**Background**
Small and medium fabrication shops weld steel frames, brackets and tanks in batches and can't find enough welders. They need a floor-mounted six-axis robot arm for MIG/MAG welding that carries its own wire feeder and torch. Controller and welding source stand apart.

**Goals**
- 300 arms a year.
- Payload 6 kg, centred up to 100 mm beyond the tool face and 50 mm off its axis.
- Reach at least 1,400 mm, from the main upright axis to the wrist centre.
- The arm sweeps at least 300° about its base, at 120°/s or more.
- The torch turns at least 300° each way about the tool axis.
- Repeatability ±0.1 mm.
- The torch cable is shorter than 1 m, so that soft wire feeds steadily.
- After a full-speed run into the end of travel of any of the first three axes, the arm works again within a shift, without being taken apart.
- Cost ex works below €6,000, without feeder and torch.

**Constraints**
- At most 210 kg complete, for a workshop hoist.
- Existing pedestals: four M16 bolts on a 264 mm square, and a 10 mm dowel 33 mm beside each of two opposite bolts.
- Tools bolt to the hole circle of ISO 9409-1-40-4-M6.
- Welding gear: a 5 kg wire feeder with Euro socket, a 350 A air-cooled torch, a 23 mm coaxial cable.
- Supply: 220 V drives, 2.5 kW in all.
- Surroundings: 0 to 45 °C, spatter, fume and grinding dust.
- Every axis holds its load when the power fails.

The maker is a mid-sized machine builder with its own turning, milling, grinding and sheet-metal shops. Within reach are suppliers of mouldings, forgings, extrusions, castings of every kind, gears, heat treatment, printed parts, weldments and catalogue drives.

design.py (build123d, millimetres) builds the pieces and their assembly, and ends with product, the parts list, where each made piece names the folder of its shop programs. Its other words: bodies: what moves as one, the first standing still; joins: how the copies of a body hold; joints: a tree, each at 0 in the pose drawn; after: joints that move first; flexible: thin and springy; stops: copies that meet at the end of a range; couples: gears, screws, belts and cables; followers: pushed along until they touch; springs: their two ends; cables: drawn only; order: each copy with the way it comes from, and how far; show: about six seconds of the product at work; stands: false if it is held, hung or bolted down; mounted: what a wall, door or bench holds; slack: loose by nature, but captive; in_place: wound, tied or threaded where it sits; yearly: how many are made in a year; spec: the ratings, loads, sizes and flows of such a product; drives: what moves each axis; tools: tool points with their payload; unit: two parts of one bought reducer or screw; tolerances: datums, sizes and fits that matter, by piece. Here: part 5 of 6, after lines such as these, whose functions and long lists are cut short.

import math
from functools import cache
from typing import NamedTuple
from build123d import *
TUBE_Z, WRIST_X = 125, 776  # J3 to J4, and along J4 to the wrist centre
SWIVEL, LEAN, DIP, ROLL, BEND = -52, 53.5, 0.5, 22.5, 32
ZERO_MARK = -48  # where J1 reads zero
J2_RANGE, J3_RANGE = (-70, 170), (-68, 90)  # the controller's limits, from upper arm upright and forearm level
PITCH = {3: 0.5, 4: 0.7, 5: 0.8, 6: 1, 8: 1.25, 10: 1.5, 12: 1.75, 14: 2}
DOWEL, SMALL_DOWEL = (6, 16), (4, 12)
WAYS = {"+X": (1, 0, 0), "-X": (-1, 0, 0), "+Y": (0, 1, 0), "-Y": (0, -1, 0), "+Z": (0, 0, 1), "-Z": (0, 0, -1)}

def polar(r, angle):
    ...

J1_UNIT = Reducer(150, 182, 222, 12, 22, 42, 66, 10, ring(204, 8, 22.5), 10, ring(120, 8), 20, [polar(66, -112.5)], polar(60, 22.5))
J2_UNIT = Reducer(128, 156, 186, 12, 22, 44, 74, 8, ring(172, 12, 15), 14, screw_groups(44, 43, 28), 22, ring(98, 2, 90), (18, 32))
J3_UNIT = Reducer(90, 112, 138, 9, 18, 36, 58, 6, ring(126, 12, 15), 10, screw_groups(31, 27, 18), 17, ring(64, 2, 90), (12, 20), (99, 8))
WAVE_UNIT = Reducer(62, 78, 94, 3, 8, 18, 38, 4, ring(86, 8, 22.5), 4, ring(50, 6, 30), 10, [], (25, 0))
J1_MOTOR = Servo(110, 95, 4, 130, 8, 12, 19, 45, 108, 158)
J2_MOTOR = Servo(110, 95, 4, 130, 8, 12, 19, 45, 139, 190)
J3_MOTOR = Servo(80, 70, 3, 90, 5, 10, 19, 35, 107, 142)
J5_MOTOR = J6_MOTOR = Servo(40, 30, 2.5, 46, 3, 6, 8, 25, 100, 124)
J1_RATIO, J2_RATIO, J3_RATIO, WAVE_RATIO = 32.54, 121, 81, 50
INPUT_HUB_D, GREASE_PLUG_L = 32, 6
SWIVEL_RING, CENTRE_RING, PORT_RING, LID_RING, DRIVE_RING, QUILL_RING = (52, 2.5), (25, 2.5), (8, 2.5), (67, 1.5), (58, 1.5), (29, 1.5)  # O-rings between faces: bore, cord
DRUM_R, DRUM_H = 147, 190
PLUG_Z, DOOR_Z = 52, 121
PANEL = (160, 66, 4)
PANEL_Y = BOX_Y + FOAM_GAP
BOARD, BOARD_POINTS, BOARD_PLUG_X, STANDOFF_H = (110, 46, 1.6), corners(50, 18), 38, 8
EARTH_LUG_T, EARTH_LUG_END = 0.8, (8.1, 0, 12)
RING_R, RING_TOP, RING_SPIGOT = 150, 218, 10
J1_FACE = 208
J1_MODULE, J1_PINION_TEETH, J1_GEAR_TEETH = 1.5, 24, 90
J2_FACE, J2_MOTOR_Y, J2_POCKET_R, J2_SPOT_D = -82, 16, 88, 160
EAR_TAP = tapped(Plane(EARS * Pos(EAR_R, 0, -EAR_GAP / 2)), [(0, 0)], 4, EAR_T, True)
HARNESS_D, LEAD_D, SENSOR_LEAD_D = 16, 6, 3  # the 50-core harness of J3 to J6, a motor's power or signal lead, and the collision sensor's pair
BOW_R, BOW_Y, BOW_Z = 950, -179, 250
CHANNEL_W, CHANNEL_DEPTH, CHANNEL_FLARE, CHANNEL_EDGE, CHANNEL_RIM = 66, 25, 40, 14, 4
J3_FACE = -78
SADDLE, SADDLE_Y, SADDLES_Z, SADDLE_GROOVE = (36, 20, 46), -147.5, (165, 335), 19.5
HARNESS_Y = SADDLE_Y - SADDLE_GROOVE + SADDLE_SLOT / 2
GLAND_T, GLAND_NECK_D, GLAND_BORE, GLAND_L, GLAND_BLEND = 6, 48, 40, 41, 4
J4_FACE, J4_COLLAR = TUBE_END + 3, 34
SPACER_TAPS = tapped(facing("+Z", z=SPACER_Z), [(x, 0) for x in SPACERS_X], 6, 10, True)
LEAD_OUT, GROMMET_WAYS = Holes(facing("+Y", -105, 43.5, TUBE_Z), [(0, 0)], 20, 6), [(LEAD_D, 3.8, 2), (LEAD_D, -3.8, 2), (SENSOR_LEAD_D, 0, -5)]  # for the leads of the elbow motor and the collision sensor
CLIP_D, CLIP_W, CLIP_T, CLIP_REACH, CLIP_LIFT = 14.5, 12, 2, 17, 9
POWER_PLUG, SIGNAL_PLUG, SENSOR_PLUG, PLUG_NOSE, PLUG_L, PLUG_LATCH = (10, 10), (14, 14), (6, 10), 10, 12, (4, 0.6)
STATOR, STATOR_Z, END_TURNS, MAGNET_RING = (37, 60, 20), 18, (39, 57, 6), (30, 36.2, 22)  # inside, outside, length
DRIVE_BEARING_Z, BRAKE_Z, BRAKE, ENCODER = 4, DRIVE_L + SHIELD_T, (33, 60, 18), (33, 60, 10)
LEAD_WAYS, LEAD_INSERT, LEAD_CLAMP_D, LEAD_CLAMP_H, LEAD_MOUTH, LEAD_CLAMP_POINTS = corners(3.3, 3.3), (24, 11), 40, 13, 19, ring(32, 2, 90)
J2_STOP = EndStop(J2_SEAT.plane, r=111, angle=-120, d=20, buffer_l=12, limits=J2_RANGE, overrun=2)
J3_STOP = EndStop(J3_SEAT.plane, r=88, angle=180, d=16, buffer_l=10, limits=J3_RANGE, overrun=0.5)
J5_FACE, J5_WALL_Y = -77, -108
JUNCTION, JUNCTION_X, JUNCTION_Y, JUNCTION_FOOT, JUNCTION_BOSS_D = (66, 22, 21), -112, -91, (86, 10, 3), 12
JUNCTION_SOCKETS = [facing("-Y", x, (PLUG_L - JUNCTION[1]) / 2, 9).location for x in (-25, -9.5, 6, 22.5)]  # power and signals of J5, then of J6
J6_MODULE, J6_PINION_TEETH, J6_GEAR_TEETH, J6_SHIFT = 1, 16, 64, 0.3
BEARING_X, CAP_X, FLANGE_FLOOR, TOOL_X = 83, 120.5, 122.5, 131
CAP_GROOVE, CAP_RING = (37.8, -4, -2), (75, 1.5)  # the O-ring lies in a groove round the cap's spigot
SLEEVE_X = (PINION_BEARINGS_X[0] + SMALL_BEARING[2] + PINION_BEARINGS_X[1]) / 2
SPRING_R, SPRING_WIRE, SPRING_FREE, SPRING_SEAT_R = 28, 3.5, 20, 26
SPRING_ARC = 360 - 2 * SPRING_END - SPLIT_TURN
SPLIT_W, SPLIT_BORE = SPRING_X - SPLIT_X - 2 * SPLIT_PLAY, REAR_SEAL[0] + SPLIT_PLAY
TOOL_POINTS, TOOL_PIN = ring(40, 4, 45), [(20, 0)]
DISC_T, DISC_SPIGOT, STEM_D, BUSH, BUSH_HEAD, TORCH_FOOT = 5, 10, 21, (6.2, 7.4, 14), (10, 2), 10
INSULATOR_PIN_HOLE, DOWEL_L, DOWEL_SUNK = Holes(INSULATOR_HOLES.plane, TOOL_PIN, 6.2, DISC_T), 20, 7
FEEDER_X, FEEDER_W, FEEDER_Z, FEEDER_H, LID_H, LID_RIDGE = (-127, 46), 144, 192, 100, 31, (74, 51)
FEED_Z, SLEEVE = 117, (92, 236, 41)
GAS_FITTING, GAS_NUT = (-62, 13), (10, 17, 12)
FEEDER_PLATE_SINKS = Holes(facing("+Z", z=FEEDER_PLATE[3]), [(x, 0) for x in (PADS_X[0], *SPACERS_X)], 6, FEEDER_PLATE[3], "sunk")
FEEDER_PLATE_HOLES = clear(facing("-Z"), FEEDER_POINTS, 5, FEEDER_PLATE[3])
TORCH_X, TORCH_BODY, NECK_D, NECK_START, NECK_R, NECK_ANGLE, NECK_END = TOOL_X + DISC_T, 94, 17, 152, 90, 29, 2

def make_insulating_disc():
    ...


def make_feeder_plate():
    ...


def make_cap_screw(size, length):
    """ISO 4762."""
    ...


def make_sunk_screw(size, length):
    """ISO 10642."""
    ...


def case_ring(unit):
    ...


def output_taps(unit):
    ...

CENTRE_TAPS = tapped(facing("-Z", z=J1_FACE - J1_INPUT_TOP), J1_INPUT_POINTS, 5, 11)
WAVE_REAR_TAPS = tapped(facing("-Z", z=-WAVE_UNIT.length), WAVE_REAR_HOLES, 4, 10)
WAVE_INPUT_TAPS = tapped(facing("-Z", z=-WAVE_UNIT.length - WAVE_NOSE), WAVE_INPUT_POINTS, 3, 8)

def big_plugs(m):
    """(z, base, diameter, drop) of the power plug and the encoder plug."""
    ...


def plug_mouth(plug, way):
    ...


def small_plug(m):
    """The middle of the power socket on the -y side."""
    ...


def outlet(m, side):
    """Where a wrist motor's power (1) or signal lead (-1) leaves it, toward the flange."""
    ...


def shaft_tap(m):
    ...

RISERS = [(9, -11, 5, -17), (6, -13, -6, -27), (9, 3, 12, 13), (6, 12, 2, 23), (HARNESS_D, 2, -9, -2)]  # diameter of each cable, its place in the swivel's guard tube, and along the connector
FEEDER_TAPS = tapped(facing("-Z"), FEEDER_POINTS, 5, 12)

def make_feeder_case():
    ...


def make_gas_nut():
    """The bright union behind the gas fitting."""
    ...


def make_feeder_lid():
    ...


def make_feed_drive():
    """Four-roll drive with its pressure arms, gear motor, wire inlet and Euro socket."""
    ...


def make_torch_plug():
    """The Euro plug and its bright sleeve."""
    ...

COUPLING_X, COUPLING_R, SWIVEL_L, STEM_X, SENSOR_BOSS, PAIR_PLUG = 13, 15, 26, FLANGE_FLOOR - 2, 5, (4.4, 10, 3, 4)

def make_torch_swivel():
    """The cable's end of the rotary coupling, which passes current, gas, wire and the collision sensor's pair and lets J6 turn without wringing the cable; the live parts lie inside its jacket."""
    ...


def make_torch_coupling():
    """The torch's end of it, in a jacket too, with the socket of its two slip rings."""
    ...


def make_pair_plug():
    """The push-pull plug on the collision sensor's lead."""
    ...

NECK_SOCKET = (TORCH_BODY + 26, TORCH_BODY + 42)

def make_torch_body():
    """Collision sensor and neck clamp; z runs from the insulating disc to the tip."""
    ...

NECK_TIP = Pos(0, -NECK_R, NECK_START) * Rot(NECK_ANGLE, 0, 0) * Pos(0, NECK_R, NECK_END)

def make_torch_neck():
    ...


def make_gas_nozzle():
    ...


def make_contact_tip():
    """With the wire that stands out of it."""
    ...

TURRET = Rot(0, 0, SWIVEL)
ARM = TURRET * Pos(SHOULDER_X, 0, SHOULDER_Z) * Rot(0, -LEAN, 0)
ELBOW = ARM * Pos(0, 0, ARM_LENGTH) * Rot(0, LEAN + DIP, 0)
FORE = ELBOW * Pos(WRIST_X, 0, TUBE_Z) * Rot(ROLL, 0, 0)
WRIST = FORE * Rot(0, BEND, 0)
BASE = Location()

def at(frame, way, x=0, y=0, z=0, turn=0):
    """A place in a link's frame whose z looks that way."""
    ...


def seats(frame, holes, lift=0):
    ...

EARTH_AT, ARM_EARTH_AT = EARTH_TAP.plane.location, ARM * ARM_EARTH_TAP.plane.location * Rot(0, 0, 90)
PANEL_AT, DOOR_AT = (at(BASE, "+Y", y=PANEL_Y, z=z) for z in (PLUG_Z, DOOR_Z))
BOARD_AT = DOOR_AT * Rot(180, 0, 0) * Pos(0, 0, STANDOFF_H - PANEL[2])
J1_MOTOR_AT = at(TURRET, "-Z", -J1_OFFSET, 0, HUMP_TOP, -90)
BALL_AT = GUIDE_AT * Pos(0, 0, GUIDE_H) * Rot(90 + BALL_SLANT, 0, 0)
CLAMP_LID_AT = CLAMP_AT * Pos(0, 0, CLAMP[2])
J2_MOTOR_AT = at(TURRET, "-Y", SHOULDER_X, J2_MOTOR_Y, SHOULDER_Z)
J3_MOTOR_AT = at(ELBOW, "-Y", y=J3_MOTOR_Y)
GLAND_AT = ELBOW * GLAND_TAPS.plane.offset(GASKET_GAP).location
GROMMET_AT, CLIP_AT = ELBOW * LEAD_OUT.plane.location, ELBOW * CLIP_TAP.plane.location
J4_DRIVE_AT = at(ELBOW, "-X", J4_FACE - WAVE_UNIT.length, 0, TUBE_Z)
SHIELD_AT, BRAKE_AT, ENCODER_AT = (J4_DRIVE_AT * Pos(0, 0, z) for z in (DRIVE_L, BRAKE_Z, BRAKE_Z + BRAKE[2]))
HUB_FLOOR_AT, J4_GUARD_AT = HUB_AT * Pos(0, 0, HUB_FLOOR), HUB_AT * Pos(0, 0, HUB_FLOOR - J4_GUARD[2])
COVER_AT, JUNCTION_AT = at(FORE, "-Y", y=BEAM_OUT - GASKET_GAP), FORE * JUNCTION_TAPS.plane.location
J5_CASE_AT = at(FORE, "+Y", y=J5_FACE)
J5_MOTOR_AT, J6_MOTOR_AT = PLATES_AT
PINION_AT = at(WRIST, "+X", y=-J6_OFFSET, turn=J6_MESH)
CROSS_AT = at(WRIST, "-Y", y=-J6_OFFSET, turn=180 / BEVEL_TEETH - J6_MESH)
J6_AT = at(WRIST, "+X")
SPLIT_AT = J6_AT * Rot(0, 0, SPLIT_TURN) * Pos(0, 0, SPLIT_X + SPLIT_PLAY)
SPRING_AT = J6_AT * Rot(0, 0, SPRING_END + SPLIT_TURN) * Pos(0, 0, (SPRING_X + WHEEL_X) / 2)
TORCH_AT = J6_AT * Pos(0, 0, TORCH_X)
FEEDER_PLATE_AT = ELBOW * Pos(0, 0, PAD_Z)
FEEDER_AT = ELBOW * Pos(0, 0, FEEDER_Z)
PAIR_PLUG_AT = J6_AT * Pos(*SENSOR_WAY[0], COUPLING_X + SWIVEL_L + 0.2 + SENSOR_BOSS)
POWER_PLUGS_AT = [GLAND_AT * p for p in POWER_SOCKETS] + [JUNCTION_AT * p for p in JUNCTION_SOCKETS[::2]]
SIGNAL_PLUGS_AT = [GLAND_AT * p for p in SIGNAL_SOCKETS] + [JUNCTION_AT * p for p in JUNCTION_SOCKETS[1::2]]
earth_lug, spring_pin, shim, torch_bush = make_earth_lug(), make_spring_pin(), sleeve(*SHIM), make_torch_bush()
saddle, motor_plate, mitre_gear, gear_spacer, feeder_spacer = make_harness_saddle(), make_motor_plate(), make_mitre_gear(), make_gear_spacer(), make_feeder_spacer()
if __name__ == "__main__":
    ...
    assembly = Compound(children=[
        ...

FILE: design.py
        J6_AT * Pos(0, 0, TOOL_X) * make_insulating_disc(),  # Insulating disc-1
        TORCH_AT * make_torch_body(),  # Torch body-1
        TORCH_AT * make_torch_neck(),  # Torch neck-1
        TORCH_AT * NECK_TIP * make_gas_nozzle(),  # Gas nozzle-1
        TORCH_AT * NECK_TIP * make_contact_tip(),  # Contact tip-1
        *[TORCH_AT * Pos(x, y, TORCH_FOOT) * torch_bush for x, y in TOOL_POINTS],  # Torch bush
        *[TORCH_AT * Pos(x, y, TORCH_FOOT + BUSH_HEAD[1]) * make_cap_screw(6, 25) for x, y in TOOL_POINTS],  # Torch screw
        J6_AT * Pos(0, 0, COUPLING_X) * make_torch_coupling(),  # Torch cable coupling-1
        J6_AT * Pos(0, 0, COUPLING_X) * make_torch_swivel(),  # Torch cable swivel-1
        PAIR_PLUG_AT * make_pair_plug(),  # Torch sensor plug-1
        *[p * feeder_spacer for p in seats(ELBOW, SPACER_TAPS)],  # Feeder spacer
        FEEDER_PLATE_AT * make_feeder_plate(),  # Feeder plate-1
        seats(FEEDER_PLATE_AT, FEEDER_PLATE_SINKS)[0] * make_sunk_screw(6, 16),  # Feeder pad screw-1
        *[p * make_sunk_screw(6, 30) for p in seats(FEEDER_PLATE_AT, FEEDER_PLATE_SINKS)[1:]],  # Feeder plate screw
        FEEDER_AT * make_feeder_case(),  # Feeder case-1
        at(FEEDER_AT, "+X", FEEDER_X[1] - 5 - GAS_NUT[2], *GAS_FITTING) * make_gas_nut(),  # Feeder gas nut-1
        FEEDER_AT * make_feed_drive(),  # Feed drive-1
        FEEDER_AT * Pos(0, 0, FEEDER_H) * make_feeder_lid(),  # Feeder lid-1
        *[p * make_cap_screw(5, 16) for p in seats(FEEDER_PLATE_AT, FEEDER_PLATE_HOLES)],  # Feeder screw
        at(FEEDER_AT, "+X", SLEEVE[0], 0, FEED_Z) * make_torch_plug(),  # Torch cable plug-1
    ])


# ================================================================ product
YELLOW = "#e59a22 paint"


def spot(frame, *point):
    return [round(v, 3) for v in (frame * Pos(*point)).position]


def heading(frame, *way):
    return [round(v, 6) for v in ((frame * Pos(*way)).position - frame.position).normalized()]


def named(piece, *numbers):
    """Copies 1 to n, or first to last."""
    first, last = (1, *numbers)[-2:]
    return [f"{piece}-{k}" for k in range(first, last + 1)]


def ones(*pieces):
    return [f"{piece}-1" for piece in pieces]


def bearing(kind, k):
    return [f"{kind} bearing inner ring-{k}", f"{kind} bearing outer ring-{k}"]


def made(folder, material, finish):
    return {"folder": folder, "material": material, "finish": finish}


def unit(name, grams, finish="steel", material="steel", threads=()):
    return {"bought": name, "grams": grams, "finish": finish, "material": material, **({"threads": list(threads)} if threads else {})}


def screw(name, finish="blackened steel"):
    return {"bought": name, "finish": finish}


def o_ring(inside, cord):
    return {"bought": f"ORING {inside:g}x{cord:g}", "material": "rubber NBR"}


def female(holes):
    return [{"male": False, "d": holes.size, "pitch": PITCH[holes.size], "from": spot(p, 0, 0, 0), "to": spot(p, 0, 0, -holes.depth)} for p in holes.seats()]


def thread(male, d, pitch, start, end):
    return [{"male": male, "d": d, "pitch": pitch, "from": list(start), "to": list(end)}]


def on_bore(seat, step):
    """A point on the axis of a bore, in the middle of that step."""
    depths = [0] + [depth for _, depth, _ in seat.steps]
    return spot(seat.plane.location, 0, 0, -(depths[step] + depths[step + 1]) / 2)


def under(seat, step):
    """A point on the floor of that step."""
    (wide, depth, _), (narrow, *_) = seat.steps[step:step + 2]
    return spot(seat.plane.location, (wide + narrow) / 4, 0, -depth)


def bored(seat, step, position=None):
    return {"at": on_bore(seat, step), "d": seat.steps[step][0], "size": "JS7", **({"position": position} if position else {}), "ra": 1.6}


def drawing(datums, *features):
    return {"general": "ISO 2768-mK", "datums": datums, "features": list(features)}


def length(start, end, band):
    """The distance between two shoulders of a turned piece, each given by radius and height."""
    return drawing([[start[0], 0, start[1]]], {"at": [end[0], 0, end[1]], "place": band})


def put(copies, frame, way, travel):
    return {"put": copies, "from": heading(frame, *WAYS[way]), "travel": travel}


def steer(copies, frame, *moves):
    """Several straight moves (way, travel), from the copies' place outward."""
    return {"put": copies, "path": [[travel * v for v in heading(frame, *WAYS[way])] for way, travel in moves]}


def group(name, first, *steps):
    return {"group": name, "steps": [{"put": first}, *steps]}


def hinge(name, on, moves, frame, point, way, limits=None):
    return {"name": name, "type": "hinge", "on": on, "moves": moves, "at": spot(frame, *point), "axis": heading(frame, *WAYS[way]), **({"range": limits} if limits else {})}


def posture(seconds, *angles):
    return {"move": {f"J{k}": angle for k, angle in enumerate(angles, 1)}, "seconds": seconds}


def via(body, frame, point, way):
    return [body, spot(frame, *point), heading(frame, *way)]


def cable(d, *through):
    return {"d": d, "finish": "black rubber", "through": list(through)}


def riser(k, *onward):
    """A cable from the base's connector once round the drum and up through the swivel's guard tube: a metre of it takes the twist, 170 degrees each way."""
    d, x, y, along = RISERS[k]
    loop = [via("base", Rot(0, 0, angle) * Pos(r, 0, z) * Rot(0, 0, 90 + inward) * Rot(0, -rise, 0), (0, x, y), (1, 0, 0)) for angle, r, z, inward, rise in LOOP]
    return cable(d, *(via("base", PANEL_AT, (along, (HARNESS_D - d) / 2, PANEL[2] - z), (0, 0, -1)) for z in (22, 40)), *loop, via("base", TURRET, (x, y, DRUM_H - RING_SPIGOT), (0, 0, 1)),
                 via("turret", CLAMP_LID_AT, (x, y, 0), (0, 0, 1)), *onward)


def plugged(body, place, way=1):
    """A lead's end in its plug: leaving it (1), or arriving (-1)."""
    return via(body, place, (0, 0, PLUG_L), (0, 0, way))


def course(body, frame, points):
    """points: x, y, z and the direction there."""
    return [via(body, frame, point[:3], point[3:]) for point in points]


def wrist_lead(plug, way, socket, loop, onward):
    """From its plug round a service loop to the elbow's clip, free along the tube and through the hollow roll drive to the hub's clamp, and over the motors into the back of its socket."""
    y, z = LEAD_WAYS[way]
    return cable(LEAD_D, plugged("elbow", plug), *course("elbow", ELBOW, loop), *(via("elbow", CLIP_AT, (x, CLIP_REACH + y, CLIP_LIFT + z), (1, 0, 0)) for x in (-CLIP_W / 2, CLIP_W / 2)),
                 via("elbow", SAG_AT, (0, y, z), (1, 0, 0)), via("forearm", J4_GUARD_AT, (y, z, -12), (0, 0, 1)), via("forearm", HUB_FLOOR_AT, (y, z, LEAD_INSERT[1]), (0, 0, 1)),
                 *course("forearm", FORE, onward), via("forearm", JUNCTION_AT * JUNCTION_SOCKETS[socket], (0, 0, -JUNCTION[1]), (0, 0, 1)))


def flying_lead(motor, side, socket, points):
    """From a wrist motor, under both motors, to its plug on the junction block."""
    return cable(LEAD_D, via("forearm", motor, outlet(J5_MOTOR, side), (0, 0, 1)), *course("forearm", FORE, points), plugged("forearm", JUNCTION_AT * JUNCTION_SOCKETS[socket], -1))


def outer_lead(plug, k, inside, outside, end):
    """From its plug, with slack, through the elbow's grommet."""
    d, x, y = GROMMET_WAYS[k]
    return cable(d, plugged("elbow", plug), *course("elbow", ELBOW, inside), *(via("elbow", GROMMET_AT, (x, y, z), (0, 0, 1)) for z in (-7, 2)), *course("elbow", ELBOW, [outside]), end)


def earth_lead(*through):
    return {**cable(3.6, *through), "finish": "#9ab820 plastic"}


LOOP = [(151, 78, 75, -9, -4), (259, 111, 47, -6, -5), (333, 110, 44, 13, 12), (6, 86, 73, 45, 38)]  # angle, radius and height in the drum; degrees of turn inward and of rise
CHANNEL_Y = BOW_Y + CHANNEL_DEPTH - HARNESS_D / 2 - 1
EARTH_BRANCH = (0, CHANNEL_Y + 1.5, BOW_Z + 52)  # where the upper arm's earth core leaves the harness
SAG_AT = ELBOW * Pos(20, 0, TUBE_Z - 22) * Rot(55, 0, 0)  # where the wrist leads hang lowest in the tube
J4_CORES, J4_SIGNALS = (0, ENCODER[1] / 2 + 3, 25), (*polar(24, 140), ENCODER[2])  # where the jacket of J4's power lead ends, and where its signal lead enters the encoder
J1_REDUCER = "hollow cycloidal reducer size 50C, 32.54:1, 490 N m, with angular contact main bearings and seal"
J2_REDUCER = "cycloidal reducer size 50E, 121:1, 490 N m, with angular contact main bearings and seal"
J3_REDUCER = "cycloidal reducer size 20E, 81:1, 167 N m, with angular contact main bearings and seal"
WAVE_REDUCER = "hollow strain wave reducer size 20, 50:1, 25 N m, with sealed crossed roller bearing and open input side"
J5_REDUCER = "hollow-shaft strain wave reducer size 20, 50:1, 25 N m, sealed, with crossed roller bearing and two input shaft bearings for a belt pulley (200 N radial)"
FRAMELESS = "frameless servo motor kit 60 x 20, 220 V, 200 W, 0.64 N m, 3000 rpm, with thermistor"
HOLLOW_BRAKE, HOLLOW_ENCODER = "slim spring-applied holding brake, bore 25, 24 V 8 W, 1.3 N m", "hollow 17-bit absolute encoder, bore 25, 5 V"
SERVO = "AC servo motor {} frame, 220 V, {} W, {} N m, 3000 rpm, with 24 V brake {} N m and 17-bit absolute encoder"
MOTORS = {"J1": (SERVO.format(110, 1200, 4, 8), 5000, 1200), "J2": (SERVO.format(110, 1800, 6, 8), 6300, 1600), "J3": (SERVO.format(80, 750, 2.39, 3.2), 2500, 600),
          "J5": (SERVO.format(40, 150, 0.48, 0.48), 650, 120), "J6": (SERVO.format(40, 150, 0.48, 0.48), 650, 120)}
KEYED = {"J1": J1_MOTOR, "J2": J2_MOTOR, "J3": J3_MOTOR}
FEEDER = "four-roll robot wire feeder 24 V 100 W with conduit inlet and Euro socket"
TORCH = "air-cooled robot MIG torch body 350 A with collision sensor"
NECK = "30 degree torch neck 350 A with contact tip and gas nozzle"
TORCH_CABLE = "coaxial torch cable 350 A with a control pair and Euro plug"
TORCH_SWIVEL = "insulated rotary coupling of the torch cable, 350 A, turning without end, with two 24 V slip rings"
PLUG = "keyed latching plug, {} poles at 4.14 mm pitch, 600 V 9 A, with crimp contacts"
BLACK, DARK = "#262626 paint", "#333333 plastic"
J1_GEARING = J1_GEAR_TEETH / J1_PINION_TEETH
J1_POSE, J3_POSE = SWIVEL - ZERO_MARK, LEAN + DIP
SEAM = [(4.5, 89.5, 69.5, 42, 7.5, -89), (9, 78.5, 54.5, 46.5, 2, -92.5), (15, 69.5, 42.5, 50, -4, -94), (21.5, 61, 33, 52, -10, -92.5)]

product = {
    "name": "Six-axis arc welding robot arm",
    "yearly": 300,
    "pieces": {
        "Base": made("base", "cast iron", YELLOW),
        "Connector plate": made("connector_plate", "mild steel S235", YELLOW),
        "Battery door": made("battery_door", "mild steel S235", YELLOW),
        "Battery board": made("battery_board", "FR4", "green"),
        "Swivel ring": made("swivel_ring", "ductile iron", "#a9a9a9 paint"),
        "J1 guard tube": made("j1_guard_tube", "steel C45", "blackened steel"),
        "Turret": made("turret", "ductile iron", YELLOW),
        "J1 centre gear": made("j1_centre_gear", "case-hardening steel 16MnCr5", "steel"),
        "J1 pinion": made("j1_pinion", "case-hardening steel 16MnCr5", "steel"),
        "Harness post": made("harness_post", "aluminium 6061-T6", BLACK),
        "Upper arm": made("upper_arm", "ductile iron", YELLOW),
        "Harness saddle": made("harness_saddle", "acetal (POM)", "black plastic"),
        "Guard plate": made("guard_plate", "steel DC01", YELLOW),
        "Elbow housing": made("elbow_housing", "aluminium A356", YELLOW),
        "Gland cover": made("gland_cover", "aluminium A356", YELLOW),
        "J4 motor housing": made("j4_motor_housing", "aluminium 6061-T6", "aluminium"),
        "J4 hub": made("j4_hub", "aluminium 7075-T6", YELLOW),
        "Forearm": made("forearm", "aluminium A356", YELLOW),
        "Motor plate": made("motor_plate", "mild steel S235", "zinc steel"),
        "J5 motor pulley": made("j5_motor_pulley", "aluminium 6061-T6", "aluminium"),
        "J6 motor pulley": made("j6_motor_pulley", "aluminium 6061-T6", "aluminium"),
        "J5 pulley": made("j5_pulley", "aluminium 6061-T6", "aluminium"),
        "J6 pulley": made("j6_pulley", "aluminium 6061-T6", "aluminium"),
        "Beam cover": made("beam_cover", "aluminium A356", YELLOW),
        "Cross shaft": made("cross_shaft", "alloy steel 42CrMo4", "steel"),
        "J6 pinion shaft": made("j6_pinion_shaft", "case-hardening steel 16MnCr5", "steel"),
        "Gear spacer": made("gear_spacer", "free-cutting steel 11SMnPb30", "steel"),
        "Pinion sleeve": made("pinion_sleeve", "free-cutting steel 11SMnPb30", "steel"),
        "Wrist body": made("wrist_body", "aluminium A356", YELLOW),
        "Wrist lid": made("wrist_lid", "aluminium 6061-T6", YELLOW),
        "J6 hollow shaft": made("j6_hollow_shaft", "case-hardening steel 16MnCr5", "steel"),
        "Bearing spacer": made("bearing_spacer", "steel C45", "steel"),
        "Bearing cap": made("bearing_cap", "aluminium 6061-T6", YELLOW),
        "Tool flange": made("tool_flange", "alloy steel 42CrMo4", YELLOW),
        "Insulating disc": made("insulating_disc", "phenolic laminate", "#d08a22 plastic"),
        "Feeder plate": made("feeder_plate", "aluminium 6061-T6", BLACK),
        "Feeder spacer": made("feeder_spacer", "free-cutting steel 11SMnPb30", "blackened steel"),
        "J4 guard tube": made("j4_guard_tube", "stainless steel 304", "stainless steel"),
        "Inner spacer": made("inner_spacer", "steel C45", "steel"),
        "Swivel stop pin": made("swivel_stop_pin", "structural steel S355", "zinc steel"),
        "Cable clamp": made("cable_clamp", "acetal (POM)", "black plastic"),
        "J4 motor shield": made("j4_motor_shield", "aluminium 6061-T6", "aluminium"),
        "J4 motor shaft": made("j4_motor_shaft", "steel C45", "steel"),
        "Quill": made("quill", "steel C45", "steel"),
        "J6 split gear": made("j6_split_gear", "case-hardening steel 16MnCr5", "steel"),
        "J6 gear spring": made("j6_gear_spring", "spring steel", "blackened steel"),
        "Cable clamp lid": made("cable_clamp_lid", "mild steel S235", "zinc steel"),
        "Lead clamp": made("lead_clamp", "aluminium 6061-T6", "aluminium"),
        "Panel gasket": made("panel_gasket", "foam", "black rubber"),
        "Hub gasket": made("hub_gasket", "foam", "black rubber"),
        "Gland gasket": made("gland_gasket", "rubber NBR", "black rubber"),
        "Cover gasket": made("cover_gasket", "rubber NBR", "black rubber"),
        "Shoulder stop pin": made("shoulder_stop_pin", "alloy steel 42CrMo4", "blackened steel"),
        "Elbow stop pin": made("elbow_stop_pin", "alloy steel 42CrMo4", "blackened steel"),

        "J1 reducer case": unit(J1_REDUCER, 5600),
        "J1 reducer carrier": unit(J1_REDUCER, 7800, threads=female(output_taps(J1_UNIT))),
        "J1 reducer input": unit(J1_REDUCER, 1000, threads=female(CENTRE_TAPS)),
        "J2 reducer case": unit(J2_REDUCER, 3700),
        "J2 reducer carrier": unit(J2_REDUCER, 5600, threads=female(output_taps(J2_UNIT))),
        "J2 reducer input": unit(J2_REDUCER, 280),
        "J3 reducer case": unit(J3_REDUCER, 2000),
        "J3 reducer carrier": unit(J3_REDUCER, 2400, threads=female(output_taps(J3_UNIT))),
        "J3 reducer input": unit(J3_REDUCER, 220),
        "Wave reducer case": unit(WAVE_REDUCER, 620, threads=female(WAVE_REAR_TAPS)),
        "Wave reducer output": unit(WAVE_REDUCER, 330, threads=female(output_taps(WAVE_UNIT))),
        "Wave generator": unit(WAVE_REDUCER, 60),
        "J5 reducer case": unit(J5_REDUCER, 620),
        "J5 reducer output": unit(J5_REDUCER, 330, threads=female(output_taps(WAVE_UNIT))),
        "J5 reducer input": unit(J5_REDUCER, 110, threads=female(WAVE_INPUT_TAPS)),
        "J4 motor": unit(FRAMELESS, 300), "J4 motor rotor": unit(FRAMELESS, 55),
        "J4 brake": unit(HOLLOW_BRAKE, 220), "J4 brake hub": unit(HOLLOW_BRAKE, 40),
        "J4 encoder": unit(HOLLOW_ENCODER, 40, BLACK, "aluminium"), "J4 encoder ring": unit(HOLLOW_ENCODER, 20),
        **{f"{axis} motor": unit(name, case, BLACK) for axis, (name, case, _) in MOTORS.items()},
        **{f"{axis} motor rotor": unit(name, rotor, threads=female(shaft_tap(KEYED[axis])) if axis in KEYED else ()) for axis, (name, _, rotor) in MOTORS.items()},
        "Mitre gear": unit("hardened mitre gear, lapped as a pair, module 1.25, 20 teeth, D bore 8", 25),
        # The belts are drawn without their teeth.
        "J5 belt": unit("toothed belt 582-3GT-6, 3 mm pitch", 9, "black rubber", "rubber"),
        "J6 belt": unit("toothed belt 711-3GT-9, 3 mm pitch", 16, "black rubber", "rubber"),
        **{f"{kind} bearing {side} ring": {"bought": f"BEARING {number}"} for kind, number in (("Small", 6800), ("Gear", 6900), ("Rotor", 6805)) for side in ("inner", "outer")},
        **{f"{kind} bearing {side} ring": unit(name, share * grams) for side, share in (("inner", 0.4), ("outer", 0.6)) for kind, name, grams in (
            ("Flange", "angular contact ball bearing 71812, 60 x 78 x 10, ground for pairing", 100), ("Pinion", "flanged ball bearing F6800, 10 x 19 x 5", 6), ("Pulley", "sealed ball bearing 6700-2RS, 10 x 15 x 4", 2),
            ("Drive", "sealed ball bearing 6806-2RS, 30 x 42 x 7", 26))},
        "Wave washer": {**unit("wave spring washer for a 15 mm bearing seat, 25 N at 1.2 mm", 0.1, "blackened steel", "spring steel"), "flexible": True},
        "Cross shaft seal": unit("shaft seal DIN 3760 A 12 x 19 x 5, NBR", 2, "black rubber", "rubber NBR"),
        "J1 seal": unit("shaft seal DIN 3760 A 50 x 65 x 8, NBR", 14, "black rubber", "rubber NBR"),
        "Input seal": unit("shaft seal DIN 3760 A 32 x 47 x 7, FKM", 9, "black rubber", "rubber FKM"),
        "J3 input seal": unit("shaft seal DIN 3760 A 32 x 72 x 8, FKM", 35, "black rubber", "rubber FKM"),
        "J4 motor seal": unit("shaft seal 30 x 40 x 4, FKM", 4, "black rubber", "rubber FKM"),
        "J4 nose seal": unit("shaft seal 24 x 32 x 4, FKM", 3, "black rubber", "rubber FKM"),
        "J6 rear seal": unit("shaft seal 50 x 58 x 4, NBR", 6, "black rubber", "rubber NBR"),
        "J6 front seal": unit("shaft seal 66 x 76 x 6, FKM", 10, "#b06a20 plastic", "rubber FKM"),
        **{f"{axis} O-ring": o_ring(*case_ring(u)) for axis, u in (("J1", J1_UNIT), ("J2", J2_UNIT), ("J3", J3_UNIT))},
        "Swivel O-ring": o_ring(*SWIVEL_RING), "Centre O-ring": o_ring(*CENTRE_RING), "Port O-ring": o_ring(*PORT_RING), "Lid O-ring": o_ring(*LID_RING), "Cap O-ring": o_ring(*CAP_RING),
        "Quill O-ring": o_ring(*QUILL_RING), "J4 O-ring": o_ring(*DRIVE_RING),
        "Lifting eye": unit("lifting eye bolt DIN 580 M12", 180, "chrome", threads=thread(True, 12, 1.75, (0, 0, 0), (0, 0, -20.5))),
        "Earth lug": unit("ring cable lug DIN 46234 6-2.5, tinned copper", 2, "zinc steel", "copper"),
        "Grease plug": unit("taper-thread screw plug DIN 906 M6 x 1, sealant-coated", 1, "blackened steel", threads=thread(True, 6, 1, (0, 0, 0), (0, 0, -GREASE_PLUG_L))),  # its taper of 1:16 is not drawn
        "Core plug": unit("cup core plug DIN 443, 40", 20, YELLOW),
        "Wrist plug": unit("cup core plug DIN 443, 22", 5, YELLOW),
        "Harness connector": unit("heavy-duty power inlet socket size 16B, modular, 24 power and 25 signal poles with earth, 400 V 16 A, with cable grip frame", 420, "#8a8d90 paint", "aluminium"),
        "Harness guide": unit("slit cable clamp ring with a 32 mm ball seat, on a foot", 45, "chrome", "aluminium", female(EAR_TAP)),
        "Guide ball": unit("split rubber ball bush 32 mm for a 16 mm cable", 12, "black rubber", "rubber"),
        "Saddle pad": unit("self-adhesive rubber pad 15 x 20 x 5", 2, "black rubber", "rubber"),
        "Harness breakout": unit("moulded harness breakout boot 42 mm with nine latching sockets", 80, "black rubber", "rubber"),
        "Junction block": unit("block of two 4-pole and two 9-pole latching sockets, 600 V 9 A", 25, "white plastic", "PA6"),
        **{f"{kind} plug": unit(PLUG.format(poles), grams, "white plastic", "PA6") for kind, poles, grams in (("Power", 4, 3), ("Signal", 9, 5), ("Sensor", 2, 2))},
        "Torch sensor plug": unit("push-pull micro plug, 2 poles, 30 V 1 A", 1, "black plastic", "PA6"),
        "Cable insert": unit("split rubber cable clamp insert 48 mm, five ways", 25, "black rubber", "rubber"),
        "Lead insert": unit("split rubber cable clamp insert 24 mm, four ways", 4, "black rubber", "rubber"),
        "Lead clip": unit("rubber-lined cable clip DIN 3016, 15 x 12", 8, "zinc steel"),
        "J4 tube bush": unit("PTFE edge bush for an 18 mm bore", 2, "white plastic", "PTFE"),
        "Torch bush": unit("insulating top-hat bush for M6, glass-epoxy", 1, "#3a3a2a plastic", "FR4"),
        "Edge ring": unit("rubber edge bush for a 42 mm bore", 5, "black rubber", "rubber"),
        "Swivel buffer": unit("polyurethane buffer sleeve 20 x 30 x 20, 90 Shore A", 10, "black rubber", "TPU"),
        "Shoulder buffer": unit("polyurethane buffer sleeve 20 x 30 x 12, 90 Shore A", 6, "black rubber", "TPU"),
        "Elbow buffer": unit("polyurethane buffer sleeve 16 x 26 x 10, 90 Shore A", 4, "black rubber", "TPU"),
        "J6 gear pin": unit("spring pin ISO 8752 2 x 12", 0.2),
        "J6 circlip": {**unit("circlip DIN 471 50 x 2", 10, "blackened steel", "spring steel"), "flexible": True},
        "Gear shim": unit("pack of shim rings DIN 988 8 x 14, 1 mm", 1),
        "Link dowel": {"bought": "ISO2338 {}x{}".format(*DOWEL)}, "Small dowel": unit("diamond locating pin {} x {}, hardened".format(*SMALL_DOWEL), 1),
        "J6 key": unit("parallel key DIN 6885 A 3 x 3 x 8", 0.6),
        "Tool dowel": unit(f"insulating dowel pin 6 m6 x {DOWEL_L}, zirconia", 3, "white plastic", "ceramic"),
        "Grommet": unit("split cable grommet 20 mm, three ways", 3, "black rubber", "rubber"),
        "Feeder case": unit(FEEDER, 2200, DARK, "PA6-GF30", female(FEEDER_TAPS) + thread(True, GAS_NUT[0], 1, *((FEEDER_X[1] - x, *GAS_FITTING) for x in (5, 9 + GAS_NUT[2])))),
        "Feed drive": unit(FEEDER, 2900, BLACK, "aluminium", thread(False, 24, 1.5, (SLEEVE[0], 0, FEED_Z), (SLEEVE[0] - 20, 0, FEED_Z))),
        "Feeder lid": unit("snap-on lid of the wire feeder", 130, "#d23a20 plastic", "PC"),
        "Feeder gas nut": unit(FEEDER, 15, "chrome", "brass", thread(False, GAS_NUT[0], 1, (0, 0, 0), (0, 0, GAS_NUT[2]))),
        "Torch cable plug": unit(TORCH_CABLE, 450, "chrome", "brass", thread(True, 24, 1.5, (0, 0, 0), (0, 0, -18))),
        "Torch cable swivel": unit(TORCH_SWIVEL, 90, DARK, "PA6-GF30"),

        "Torch cable coupling": unit(TORCH_SWIVEL, 150, DARK, "PA6-GF30", thread(False, 16, 1.5, (0, 0, STEM_X - COUPLING_X), (0, 0, STEM_X - 16 - COUPLING_X))),
        "Torch body": unit(TORCH, 650, BLACK, "aluminium", thread(True, 16, 1.5, (0, 0, STEM_X - TORCH_X), (0, 0, STEM_X - 14 - TORCH_X))
                           + thread(False, 16, 1.5, (0, 0, NECK_SOCKET[1]), (0, 0, NECK_SOCKET[0]))),
        "Torch neck": unit(NECK, 200, BLACK, "copper", thread(True, 16, 1.5, (0, 0, NECK_SOCKET[1]), (0, 0, NECK_SOCKET[0] + 1))),
        "Gas nozzle": unit(NECK, 90, "chrome", "copper"),
        "Contact tip": unit(NECK, 20, "copper", "copper"),
        "Standoff": {"bought": "STANDOFF M3x8"},
        "Gear washer": unit("washer ISO 7093 M4", 1),
        "Motor plate washer": {"bought": "ISO7089 M4"}, "Panel washer": {"bought": "ISO7089 M5"},
        # Cap screws are of class 12.9 and go in with medium thread lock, as do the set screws; the drain plug has thread sealant. The torch screws get 3.5 N m, for their bushes.
        "Connector screw": screw("ISO4762 M4x10"), "Board screw": screw("ISO4762 M3x6"), "Panel screw": screw("ISO4762 M5x14"),
        "Ring screw": screw("ISO4762 M12x35"), "J1 output screw": screw("ISO4762 M10x45"), "J1 case screw": screw("ISO4762 M10x35"),
        "Guard tube screw": screw("ISO4762 M5x12"), "Swivel stop screw": screw("ISO4762 M8x20"), "Centre gear screw": screw("ISO4762 M5x16"),
        "Pinion set screw": screw("ISO4026 M5x6"), "Main motor screw": screw("ISO4762 M8x25"),
        "Post screw": screw("ISO4762 M8x40"), "Guide screw": screw("ISO4762 M3x10"), "J2 case screw": screw("ISO4762 M8x35"),
        "J2 output screw": screw("ISO4762 M14x50"), "J3 output screw": screw("ISO4762 M10x25"),
        "Saddle screw": screw("ISO4762 M4x30"), "Guard plate screw": screw("ISO4762 M6x12"), "J3 case screw": screw("ISO4762 M6x30"),
        "J3 motor screw": screw("ISO4762 M5x20"), "Gland screw": screw("ISO4762 M4x12"), "Wave case screw": screw("ISO4762 M4x20"),
        "Wave output screw": screw("ISO4762 M4x16"), "J5 output screw": screw("ISO4762 M4x20"), "J4 motor screw": screw("ISO4762 M4x65"),
        "J4 brake screw": screw("ISO4762 M3x35"), "J5 pulley screw": screw("ISO4762 M3x10"), "Cable clamp screw": screw("ISO4762 M5x35"), "Hub keeper screw": screw("ISO4026 M5x16"),
        "Hub screw": screw("ISO4762 M5x25"), "Motor plate screw": screw("ISO4762 M4x12"), "Wrist motor screw": screw("ISO4762 M3x10"),
        "Pulley set screw": screw("ISO4026 M3x4"), "Cover screw": screw("ISO4762 M4x14"), "Gear screw": screw("ISO4762 M4x8"),
        "Sleeve set screw": screw("ISO4026 M4x6", YELLOW), "Lid screw": screw("ISO10642 M3x10"), "Cap screw": screw("ISO10642 M3x12", YELLOW),
        "Flange screw": screw("ISO4762 M4x12"), "Torch screw": screw("ISO4762 M6x25"), "Feeder plate screw": screw("ISO10642 M6x30"),
        "Feeder pad screw": screw("ISO10642 M6x16"), "Earth screw": screw("ISO4762 M6x10", "zinc steel"),
        "Feeder screw": screw("ISO4762 M5x16"), "J2 input screw": screw("ISO4762 M6x60"), "J3 input screw": screw("ISO4762 M6x50"),
        "Drain plug": screw("ISO4026 M10x10"), "Guide clamp screw": screw("ISO4762 M4x14"), "Lead clip screw": screw("ISO4762 M5x10"), "Lead clamp screw": screw("ISO4762 M4x20"),
        "Junction screw": screw("ISO4762 M4x8"),
    },
    "bodies": {
        "base": ["Base-1"],
        "turret": [*ones("Turret", "J1 reducer case", "J1 O-ring", "J1 seal", "J1 motor", "Lifting eye", "Harness post", "Post screw", "Harness guide", "Guide ball", "Guide clamp screw", "Cable clamp", "Cable clamp lid",
                         "Cable insert", "Swivel stop pin", "Swivel buffer", "Swivel stop screw", "J2 reducer case", "J2 O-ring", "Input seal", "J2 motor"), "Swivel O-ring-3", *named("Grease plug", 5, 6), *named("J1 case screw", 8),
                   *named("Main motor screw", 8), *named("Guide screw", 2), *named("Cable clamp screw", 2), *named("J2 case screw", 12), *ones("Shoulder stop pin", "Shoulder buffer")],
        "J1 input": [*ones("J1 reducer input", "J1 centre gear"), *named("Centre gear screw", 6)],
        "J1 rotor": ones("J1 motor rotor", "J1 pinion", "Pinion set screw"),
        "J2 rotor": ones("J2 motor rotor", "J2 reducer input", "J2 input screw"),
        "upper arm": [*ones("Upper arm", "J2 reducer carrier", "J3 reducer carrier", "Guard plate"), *named("J2 output screw", 6), *named("J3 output screw", 6), *named("Grease plug", 4),
                      *named("Centre O-ring", 2), *named("Port O-ring", 4), *named("Core plug", 2), *named("Harness saddle", 2), *named("Saddle screw", 4), *named("Guard plate screw", 2),
                      *named("Saddle pad", 2), *named("Link dowel", 2, 3), "Earth lug-2", "Earth screw-2"],
        "elbow": [*ones("Elbow housing", "J3 reducer case", "J3 O-ring", "J3 input seal", "J3 motor", "Gland cover", "Gland gasket", "Harness breakout", "Sensor plug", "Grommet", "Lead clip", "Lead clip screw",
                        "Wave reducer case", "J4 O-ring", "J4 motor housing", "J4 motor seal", "Drive bearing outer ring", "Rotor bearing outer ring", "J4 motor", "J4 motor shield", "J4 brake", "J4 encoder",
                        "Feeder plate", "Feeder pad screw", "Feeder case", "Feeder gas nut", "Feed drive", "Feeder lid", "Torch cable plug"), *named("J3 case screw", 12), *named("J3 motor screw", 4),
                  *named("Gland screw", 4), *named("Power plug", 4), *named("Signal plug", 4), *named("Wave case screw", 8), *named("J4 motor screw", 4), *named("J4 brake screw", 3),
                  *named("Feeder spacer", 2), *named("Feeder plate screw", 2), *named("Feeder screw", 4), *ones("Elbow stop pin", "Elbow buffer")],
        "J3 rotor": ones("J3 motor rotor", "J3 reducer input", "J3 input screw"),
        "J4 rotor": ones("J4 motor shaft", "J4 motor rotor", "Wave generator", "J4 brake hub", "J4 encoder ring", "Drive bearing inner ring", "Rotor bearing inner ring"),
        "forearm": [*ones("Forearm", "Wave reducer output", "J4 nose seal", "J4 guard tube", "J4 tube bush", "J4 hub", "Hub gasket", "Hub keeper screw", "Lead insert", "Lead clamp", "Junction block",
                          "J5 reducer case", "J5 motor", "J6 motor", "J5 belt", "J6 belt", "Beam cover", "Cover gasket"), *named("Wave output screw", 6),
                    *named("Lead clamp screw", 2), *named("Junction screw", 2), *named("Power plug", 5, 6), *named("Signal plug", 5, 6),
                    *named("Small dowel", 2), *named("Wave case screw", 9, 16), *named("Hub screw", 2), *named("Motor plate", 2), *named("Motor plate washer", 4), *named("Motor plate screw", 4),
                    *named("Wrist motor screw", 8), *named("Cover screw", 6)],
        "J5 input": [*ones("J5 reducer input", "J5 pulley"), *named("J5 pulley screw", 4)],
        "J5 rotor": ones("J5 motor rotor", "J5 motor pulley", "Pulley set screw"),
        "wrist": [*ones("Wrist body", "J5 reducer output", "Quill", "Quill O-ring", "Cross shaft seal", "Gear bearing outer ring", "Pulley bearing outer ring", "Pinion bearing outer ring", "Small bearing outer ring",
                        "Wave washer", "Pinion sleeve", "Sleeve set screw", "Wrist plug", "Lid O-ring", "Wrist lid", "J6 rear seal", "Bearing spacer", "Cap O-ring", "Bearing cap", "J6 front seal"),
                  "Small dowel-3", "Grease plug-7", *named("J5 output screw", 6), *named("Flange bearing outer ring", 2), *named("Lid screw", 4), *named("Cap screw", 6)],
        "flange": [*ones("Tool flange", "J6 hollow shaft", "J6 gear pin", "J6 gear spring", "J6 circlip", "Inner spacer", "Tool dowel", "Insulating disc", "Torch body", "Torch neck", "Gas nozzle", "Contact tip",
                         "Torch cable coupling", "Torch sensor plug"), "Small dowel-4", *named("Torch bush", 4), *named("Flange bearing inner ring", 2), *named("Flange screw", 4), *named("Torch screw", 4)],
        "J6 split gear": ["J6 split gear-1", "J6 gear pin-2"],
        "cable swivel": ["Torch cable swivel-1"],
        "J6 pinion": [*ones("J6 pinion shaft", "Pinion bearing inner ring", "Small bearing inner ring"), "Mitre gear-2", "Gear shim-2", *named("Gear spacer", 2), "Gear washer-2", "Gear screw-2"],
        "cross shaft": [*ones("Cross shaft", "Mitre gear", "Gear shim", "Gear washer", "Gear screw", "Gear bearing inner ring", "Pulley bearing inner ring", "J6 key", "J6 pulley"), "Gear washer-3", "Gear screw-3"],
        "J6 rotor": ["J6 motor rotor-1", "J6 motor pulley-1", "Pulley set screw-2"],
    },
    "joins": [
        *[[copy, "Battery door-1", "press"] for copy in named("Standoff", 4)],
        *[[copy, "Upper arm-1", "press"] for copy in named("Core plug", 2)],
        *[[seal, seat, "press"] for seal, seat in (("J1 seal-1", "Turret-1"), ("Input seal-1", "Turret-1"), ("J3 input seal-1", "Elbow housing-1"), ("J6 rear seal-1", "Wrist body-1"),
                                                   ("J6 front seal-1", "Bearing cap-1"), ("Wrist plug-1", "Wrist body-1"), ("Harness breakout-1", "Gland cover-1"),
                                                   ("Edge ring-1", "J1 guard tube-1"), ("Cross shaft seal-1", "Quill-1"), ("Grommet-1", "Elbow housing-1"), ("J4 tube bush-1", "J4 guard tube-1"),
                                                   ("J4 motor seal-1", "J4 motor housing-1"), ("J4 nose seal-1", "Wave reducer output-1"), ("Torch sensor plug-1", "Torch cable coupling-1"),
                                                   ("Cable insert-1", "Cable clamp-1"), ("Lead insert-1", "Lead clamp-1"))],
        *[[pin, seat, "press"] for pin, seat in (("Tool dowel-1", "Tool flange-1"), ("Link dowel-1", "Base-1"), ("Link dowel-2", "J2 reducer carrier-1"), ("Link dowel-3", "J3 reducer carrier-1"),
                                                 ("Link dowel-4", "J1 reducer carrier-1"),
                                                 ("Small dowel-1", "Wave reducer output-1"), ("Small dowel-2", "J4 hub-1"), ("Small dowel-3", "Wrist body-1"), ("Small dowel-4", "J6 hollow shaft-1"),
                                                 ("J6 gear pin-1", "J6 hollow shaft-1"), ("J6 gear pin-2", "J6 split gear-1"), ("J4 guard tube-1", "J4 hub-1"), ("Swivel buffer-1", "Swivel stop pin-1"),
                                                 ("Shoulder stop pin-1", "Turret-1"), ("Shoulder buffer-1", "Shoulder stop pin-1"), ("Elbow stop pin-1", "Elbow housing-1"), ("Elbow buffer-1", "Elbow stop pin-1"))],
        ["J4 hub-1", "Forearm-1", "clamp"], ["Harness guide-1", "Guide ball-1", "clamp"],
        *[[copy, "Upper arm-1", "glue"] for copy in named("Saddle pad", 2)],
        *[[copy, "Harness breakout-1", "snap"] for copy in [*named("Power plug", 4), *named("Signal plug", 4), "Sensor plug-1"]],
        *[[copy, "Junction block-1", "snap"] for copy in named("Power plug", 5, 6) + named("Signal plug", 5, 6)],
        ["J4 motor-1", "J4 motor housing-1", "glue"],
        *[[copy, "J4 motor shaft-1", "glue"] for copy in ones("J4 motor rotor", "J4 brake hub", "J4 encoder ring")],
        *[[copy, "J4 motor shaft-1", "press"] for copy in ones("Wave generator", "Drive bearing inner ring", "Rotor bearing inner ring")],
        *[[copy, "Cross shaft-1", "press"] for copy in ones("Gear bearing inner ring", "Pulley bearing inner ring")],
        *[[copy, "J6 pinion shaft-1", "press"] for copy in ones("Pinion bearing inner ring", "Small bearing inner ring")],
        *[[copy, "J6 hollow shaft-1", "press"] for copy in named("Flange bearing inner ring", 2)],
        ["Feeder lid-1", "Feeder case-1", "snap"],
    ],
    # The ranges are the bare arm's; the controller keeps the links off each other and the floor. J1, J2 and J3 have buffered stops just past its limits.
    # The torch cable of 615 mm has no slack loop. While it is fitted the controller holds J4 between -25 and 105 degrees and J5 between 20 up and 60 down;
    # beyond that the cable would lie on the forearm or go taut. J6 keeps its range, through the rotary coupling.
    "joints": [
        hinge("J1", "base", "turret", TURRET, (0, 0, J1_FACE + 30), "+Z", [-170 - J1_POSE, 170 - J1_POSE]),
        hinge("J2", "turret", "upper arm", ARM, (0, J2_FACE + 35, 0), "+Y", [limit + LEAN for limit in J2_RANGE]),
        {**hinge("J3", "upper arm", "elbow", ELBOW, (0, J3_FACE + 30, 0), "-Y", [limit + J3_POSE for limit in J3_RANGE]), "after": {"J2": LEAN}},
        hinge("J4", "elbow", "forearm", ELBOW, (J4_FACE - 10, 0, TUBE_Z), "+X", [-360 - ROLL, 360 - ROLL]),
        hinge("J5", "forearm", "wrist", FORE, (0, J5_FACE - 10, 0), "+Y", [-360 - BEND, 360 - BEND]),
        hinge("J6", "wrist", "flange", WRIST, (BEARING_X + 18, 0, 0), "+X", [-360, 360]),
        hinge("J1 input", "turret", "J1 input", TURRET, (0, 0, J1_FACE + 40), "+Z"),
        hinge("J1 rotor", "turret", "J1 rotor", J1_MOTOR_AT, (0, 0, -50), "-Z"),
        hinge("J2 rotor", "turret", "J2 rotor", J2_MOTOR_AT, (0, 0, -50), "-Z"),
        hinge("J3 rotor", "elbow", "J3 rotor", J3_MOTOR_AT, (0, 0, -40), "+Z"),
        hinge("J4 rotor", "elbow", "J4 rotor", J4_DRIVE_AT, (0, 0, 28), "-Z"),
        hinge("J5 input", "forearm", "J5 input", J5_CASE_AT, (0, 0, -30), "+Z"),
        hinge("J5 rotor", "forearm", "J5 rotor", J5_MOTOR_AT, (0, 0, -40), "-Z"),
        hinge("J6 pinion", "wrist", "J6 pinion", PINION_AT, (0, 0, SLEEVE_X), "+Z"),
        hinge("cross shaft", "wrist", "cross shaft", CROSS_AT, (0, 0, 40), "+Z"),
        hinge("J6 rotor", "forearm", "J6 rotor", J6_MOTOR_AT, (0, 0, -40), "+Z"),
        hinge("J6 split gear", "flange", "J6 split gear", SPLIT_AT, (0, 0, SPLIT_W / 2), "+Z", [-0.2, 0.1]),
        {**hinge("cable swivel", "flange", "cable swivel", WRIST, (COUPLING_X + SWIVEL_L / 2, 0, 0), "+X"), "slack": True},
    ],
    "stops": [
        *[{"joint": "J2", "at": end + LEAN, "between": ["Upper arm-1", "Shoulder buffer-1"]} for end in J2_STOP.ends],
        *[{"joint": "J3", "at": end + J3_POSE, "between": ["Elbow buffer-1", "Upper arm-1"]} for end in J3_STOP.ends],
    ],
    "couples": [
        {"follows": "J1 input", "drive": "J1", "ratio": -J1_RATIO, "between": ["J1 reducer input-1", "J1 reducer carrier-1"], "unit": True},
        {"follows": "J1 rotor", "drive": "J1 input", "ratio": -J1_GEARING, "between": ["J1 pinion-1", "J1 centre gear-1"]},
        {"follows": "J2 rotor", "drive": "J2", "ratio": J2_RATIO, "between": ["J2 reducer input-1", "J2 reducer carrier-1"], "unit": True},
        {"follows": "J3 rotor", "drive": "J3", "ratio": -J3_RATIO, "between": ["J3 reducer input-1", "J3 reducer carrier-1"], "unit": True},
        {"follows": "J4 rotor", "drive": "J4", "ratio": -WAVE_RATIO, "between": ["Wave generator-1", "Wave reducer output-1"], "unit": True},
        {"follows": "J5 input", "drive": "J5", "ratio": -WAVE_RATIO, "between": ["J5 reducer input-1", "J5 reducer output-1"], "unit": True},
        {"follows": "J5 rotor", "drive": "J5 input", "between": ["J5 motor pulley-1", "J5 pulley-1"], "belt": "J5 belt-1"},
        # Bending J5 also rolls the mitre gears on each other, and the J6 motor turns to make up for it
        {"follows": "J6 pinion", "drive": "J6", "ratio": -J6_GEAR_TEETH / J6_PINION_TEETH, "between": ["J6 pinion shaft-1", "J6 hollow shaft-1"]},
        {"follows": "cross shaft", "drive": "J6 pinion", "ratio": -1, "between": ["Mitre gear-1", "Mitre gear-2"]},
        {"follows": "J6 rotor", "drive": "cross shaft", "between": ["J6 motor pulley-1", "J6 pulley-1"], "belt": "J6 belt-1"},
    ],
    "springs": [{"copy": "J6 gear spring-1", "from": ["J6 split gear", spot(SPRING_AT, SPRING_R, 0, 0)], "to": ["flange", spot(SPRING_AT, *polar(SPRING_R, SPRING_ARC), 0)]}],
    "followers": [{"joint": "J6 split gear", "between": ["J6 split gear-1", "J6 pinion shaft-1"], "toward": -1}],
    # Torques: the lesser of the reducer's rating and the motor's torque times ratio and efficiency.
    "drives": [
        {"joint": "J1", "by": ones("J1 motor", "J1 motor rotor"), "rated": 390, "peak": 1150, "speed": 138, "brake": True},
        {"joint": "J2", "by": ones("J2 motor", "J2 motor rotor"), "rated": 490, "peak": 1225, "speed": 138, "brake": True},
        {"joint": "J3", "by": ones("J3 motor", "J3 motor rotor"), "rated": 155, "peak": 412, "speed": 223, "brake": True},
        {"joint": "J4", "by": ones("J4 motor", "J4 motor rotor"), "rated": 24, "peak": 56, "speed": 270, "brake": True},
        {"joint": "J5", "by": ones("J5 motor", "J5 motor rotor"), "rated": 18, "peak": 54, "speed": 337, "brake": True},
        {"joint": "J6", "by": ones("J6 motor", "J6 motor rotor"), "rated": 6, "peak": 14, "speed": 1070, "brake": True, "with": "J5"},
    ],
    "tools": [{"on": "Tool flange-1", "at": spot(WRIST, TOOL_X, 0, 0), "payload_kg": 6}],
    # The cabinet (380 V, 2.5 kW; left out) holds the breakers, the six servo drives, which also guard the motors against overload, the brake relays and the two-channel stop circuit, which cuts the drives and drops the brakes. The controller caps the draw of all drives together at 2.5 kW.
    # Rails at the base's connector: six motor outputs, 220 V three-phase with earth (limited to the peak torques: J1 15 A, J2 13 A, J3 8 A, J4 4 A, J5 4 A, J6 3 A); brakes 24 V 3 A; encoders 5 V 1 A.
    # Earth: a 2.5 mm2 lead from the connector to the base's own screw, and one from the harness to the upper arm's; turret, elbow and forearm are earthed through their motors' earth cores and bare flanges. The wrist carries no mains.
    # Encoder backup: 3.6 V 0.6 mA from the battery board, whose lead joins the encoder pairs at the connector.
    # J1 and J2: a 9 mm lead for motor and brake and a 6 mm shielded lead for the encoder, to each motor's two plugs.
    # J3 to J6: the 16 mm harness (50 cores) to the breakout in the elbow. There each axis has a 6 mm power lead (three phases and earth, 4-pole plug) and a screened 6 mm signal lead (brake, encoder, battery; 9-pole plug).
    # J5's and J6's leads pass through the hollow roll drive to the junction block in the beam, which takes the plugs of the motors' own leads. J4's power cores go on to its stator, and its brake pair from the encoder's terminals to the brake.
    # Collision sensor (24 V 20 mA, opens in a crash): from the torch through the coupling's slip rings, the torch cable's pair, the feeder's rear socket and the harness to the base's connector, and there into the stop circuit.
    # The wire's conduit, the feed motor's lead (24 V 4 A), the welding current (350 A) and the gas come from the welding source (left out), on the cell's overhead balancer, to the feeder's inlet, socket and fittings.
    "cables": [
        cable(4, via("base", BOARD_AT, (BOARD_PLUG_X, 0, 9), (0, 0, 1)), via("base", BASE, (BOARD_PLUG_X, 100, 90), (0, 0, -1)), via("base", BASE, (36, PANEL_Y + PANEL[2] - 22, PLUG_Z + 8), (0, 1, 0))),
        earth_lead(via("base", BASE, (-34, PANEL_Y + PANEL[2] - 22, PLUG_Z + 8), (0, -1, 0)), via("base", EARTH_AT, EARTH_LUG_END, (0, 0, -1))),
        earth_lead(via("upper arm", ARM, EARTH_BRANCH, (0.4, -0.3, -0.85)), via("upper arm", ARM_EARTH_AT, (18, 0, 26), (-1, 0, -0.4)),
                   via("upper arm", ARM_EARTH_AT, EARTH_LUG_END, (0, 0, -1))),
        riser(0, via("turret", TURRET, (-17, 50, 402), (-0.25, 0.95, 0.15)), via("turret", TURRET, (-130, 102, 392), (-1, 0.05, 0)), via("turret", J1_MOTOR_AT, plug_mouth(big_plugs(J1_MOTOR)[0], 1), (-1, 0, 0))),
        riser(1, via("turret", TURRET, (-16, 45, 425), (-0.2, 0.9, 0.4)), via("turret", TURRET, (-120, 84, 460), (-1, 0, 0.1)), via("turret", J1_MOTOR_AT, plug_mouth(big_plugs(J1_MOTOR)[1], 1), (-1, 0, 0))),
        riser(2, via("turret", TURRET, (10, 58, 400), (0.2, 1, 0)), via("turret", TURRET, (70, 113, 325), (0.65, 0.05, -0.75)), via("turret", J2_MOTOR_AT, plug_mouth(big_plugs(J2_MOTOR)[0], -1), (1, 0, 0))),
        riser(3, via("turret", TURRET, (24, 55, 408), (0.3, 1, 0)), via("turret", TURRET, (85, 155, 340), (0.6, 0.5, -0.5)), via("turret", J2_MOTOR_AT, plug_mouth(big_plugs(J2_MOTOR)[1], -1), (1, 0, 0))),
        # The harness is clamped in the guide and in both saddles. Its loop from the guide to the first saddle is 482 mm long; the shoulder's range needs 449 at most.
        riser(4, *course("turret", TURRET, [(37, -10, 453, 0, -0.2, 1), (-11, -39, 517, -0.9, -0.35, 0.25), (-96, -66, 471, -0.35, -0.1, -0.95)]), via("turret", BALL_AT, (0, 0, 0), (0, 0, 1)),
              *course("turret", TURRET, [(-19, -193, 365, 0.75, -0.6, 0.25)]), *course("upper arm", ARM, [(-34, -274, 62, 1, 0.4, -0.15), (0, -243, 64, 0.5, 1.05, 0.2)]),
              via("upper arm", ARM, (0, HARNESS_Y, SADDLES_Z[0] - SADDLE[1] / 2), (0, 0, 1)), via("upper arm", ARM, (0, CHANNEL_Y, BOW_Z), (0, 0, 1)),
              via("upper arm", ARM, EARTH_BRANCH, (0, 0.05, 1)), via("upper arm", ARM, (0, HARNESS_Y, SADDLES_Z[1]), (0, 0, 1)), via("upper arm", ARM, (-13, -168, 510), (-0.08, -0.15, 1)),
              via("elbow", ELBOW, (-143, -192, 70), (-0.85, 0, 0.5)), via("elbow", ELBOW, (-228, -172, 115), (-0.7, 0.6, 0.38)), via("elbow", GLAND_AT, (0, 0, GLAND_L), (0, 0, -1)), via("elbow", GLAND_AT, (0, 0, 0), (0, 0, -1))),
        outer_lead(POWER_PLUGS_AT[3], 0, [(-201, -22, 116, 1, 0.15, 0.1), (-91, -16, 128, 0.3, 0.95, -0.05)], (-82, 92, 0, 0.45, -0.05, -0.9), via("elbow", J3_MOTOR_AT, (-8, -52, small_plug(J3_MOTOR)[2]), (1, 0, 0))),
        outer_lead(SIGNAL_PLUGS_AT[3], 1, [(-199, -19, 134, 0.95, 0.3, 0.05), (-97, -20, 135, 0.5, 0.85, -0.25)], (-92, 101, 0, 0.5, 0.1, -0.85), via("elbow", J3_MOTOR_AT, (-6.5, -48, -J3_MOTOR.body - 13), (1, 0, 0))),
        cable(LEAD_D, plugged("elbow", POWER_PLUGS_AT[2]), *course("elbow", ELBOW, [(-219, -1, 111, 0.8, 0.6, -0.1), (60, -30, 101, 0.95, -0.2, 0.3)]), via("elbow", ENCODER_AT, J4_CORES, (0, 0, -1))),
        cable(4, via("elbow", ENCODER_AT, J4_CORES, (0, 0, -1)), via("elbow", BRAKE_AT, (0, BRAKE[1] / 2 + 2.5, 4), (0, 0, -1)),
              via("elbow", J4_DRIVE_AT, (0, END_TURNS[1] / 2 - 3, STATOR_Z + STATOR[2] + END_TURNS[2]), (0, -0.4, -1))),
        cable(LEAD_D, plugged("elbow", SIGNAL_PLUGS_AT[2]), *course("elbow", ELBOW, [(-206, -2, 142, 0.75, 0.65, 0.2), (-90, 14, 147, 0.95, -0.35, -0.1), (110, -27, 114, 1, 0.2, -0.05)]), via("elbow", ENCODER_AT, J4_SIGNALS, (0, 0, -1))),
        cable(3, via("elbow", ENCODER_AT, (*polar(ENCODER[1] / 2 + 1.5, 140), 6), (0, 0, -1)), via("elbow", BRAKE_AT, (*polar(BRAKE[1] / 2 + 1.5, 140), BRAKE[2] / 3), (0, 0, -1))),
        wrist_lead(POWER_PLUGS_AT[0], 2, 0, [(-287, -24, 120, -0.7, 0.7, 0.15), (-303, 1, 123, -0.15, 1, 0.05), (-289, 29, 124, 0.85, 0.55, 0)],
                   [(-297, -19, 21, 0.65, -0.45, 0.6), (-245, -44, 28, 0.95, -0.25, -0.1), (-202, -68, 25, 0.55, -0.8, 0.15), (-155, -101, 42, 0.95, -0.05, -0.35)]),
        wrist_lead(SIGNAL_PLUGS_AT[0], 3, 1, [(-287, -26, 132, -0.7, 0.7, -0.05), (-303, 0, 131, -0.15, 1, -0.05), (-289, 28, 130, 0.85, 0.55, 0)],
                   [(-293, -5, 21, 0.85, -0.3, 0.5), (-236, -30, 34, 0.9, -0.45, 0.05), (-197, -71, 14, 0.45, -0.9, 0.05), (-143, -96, 44, 0.95, -0.1, -0.2)]),
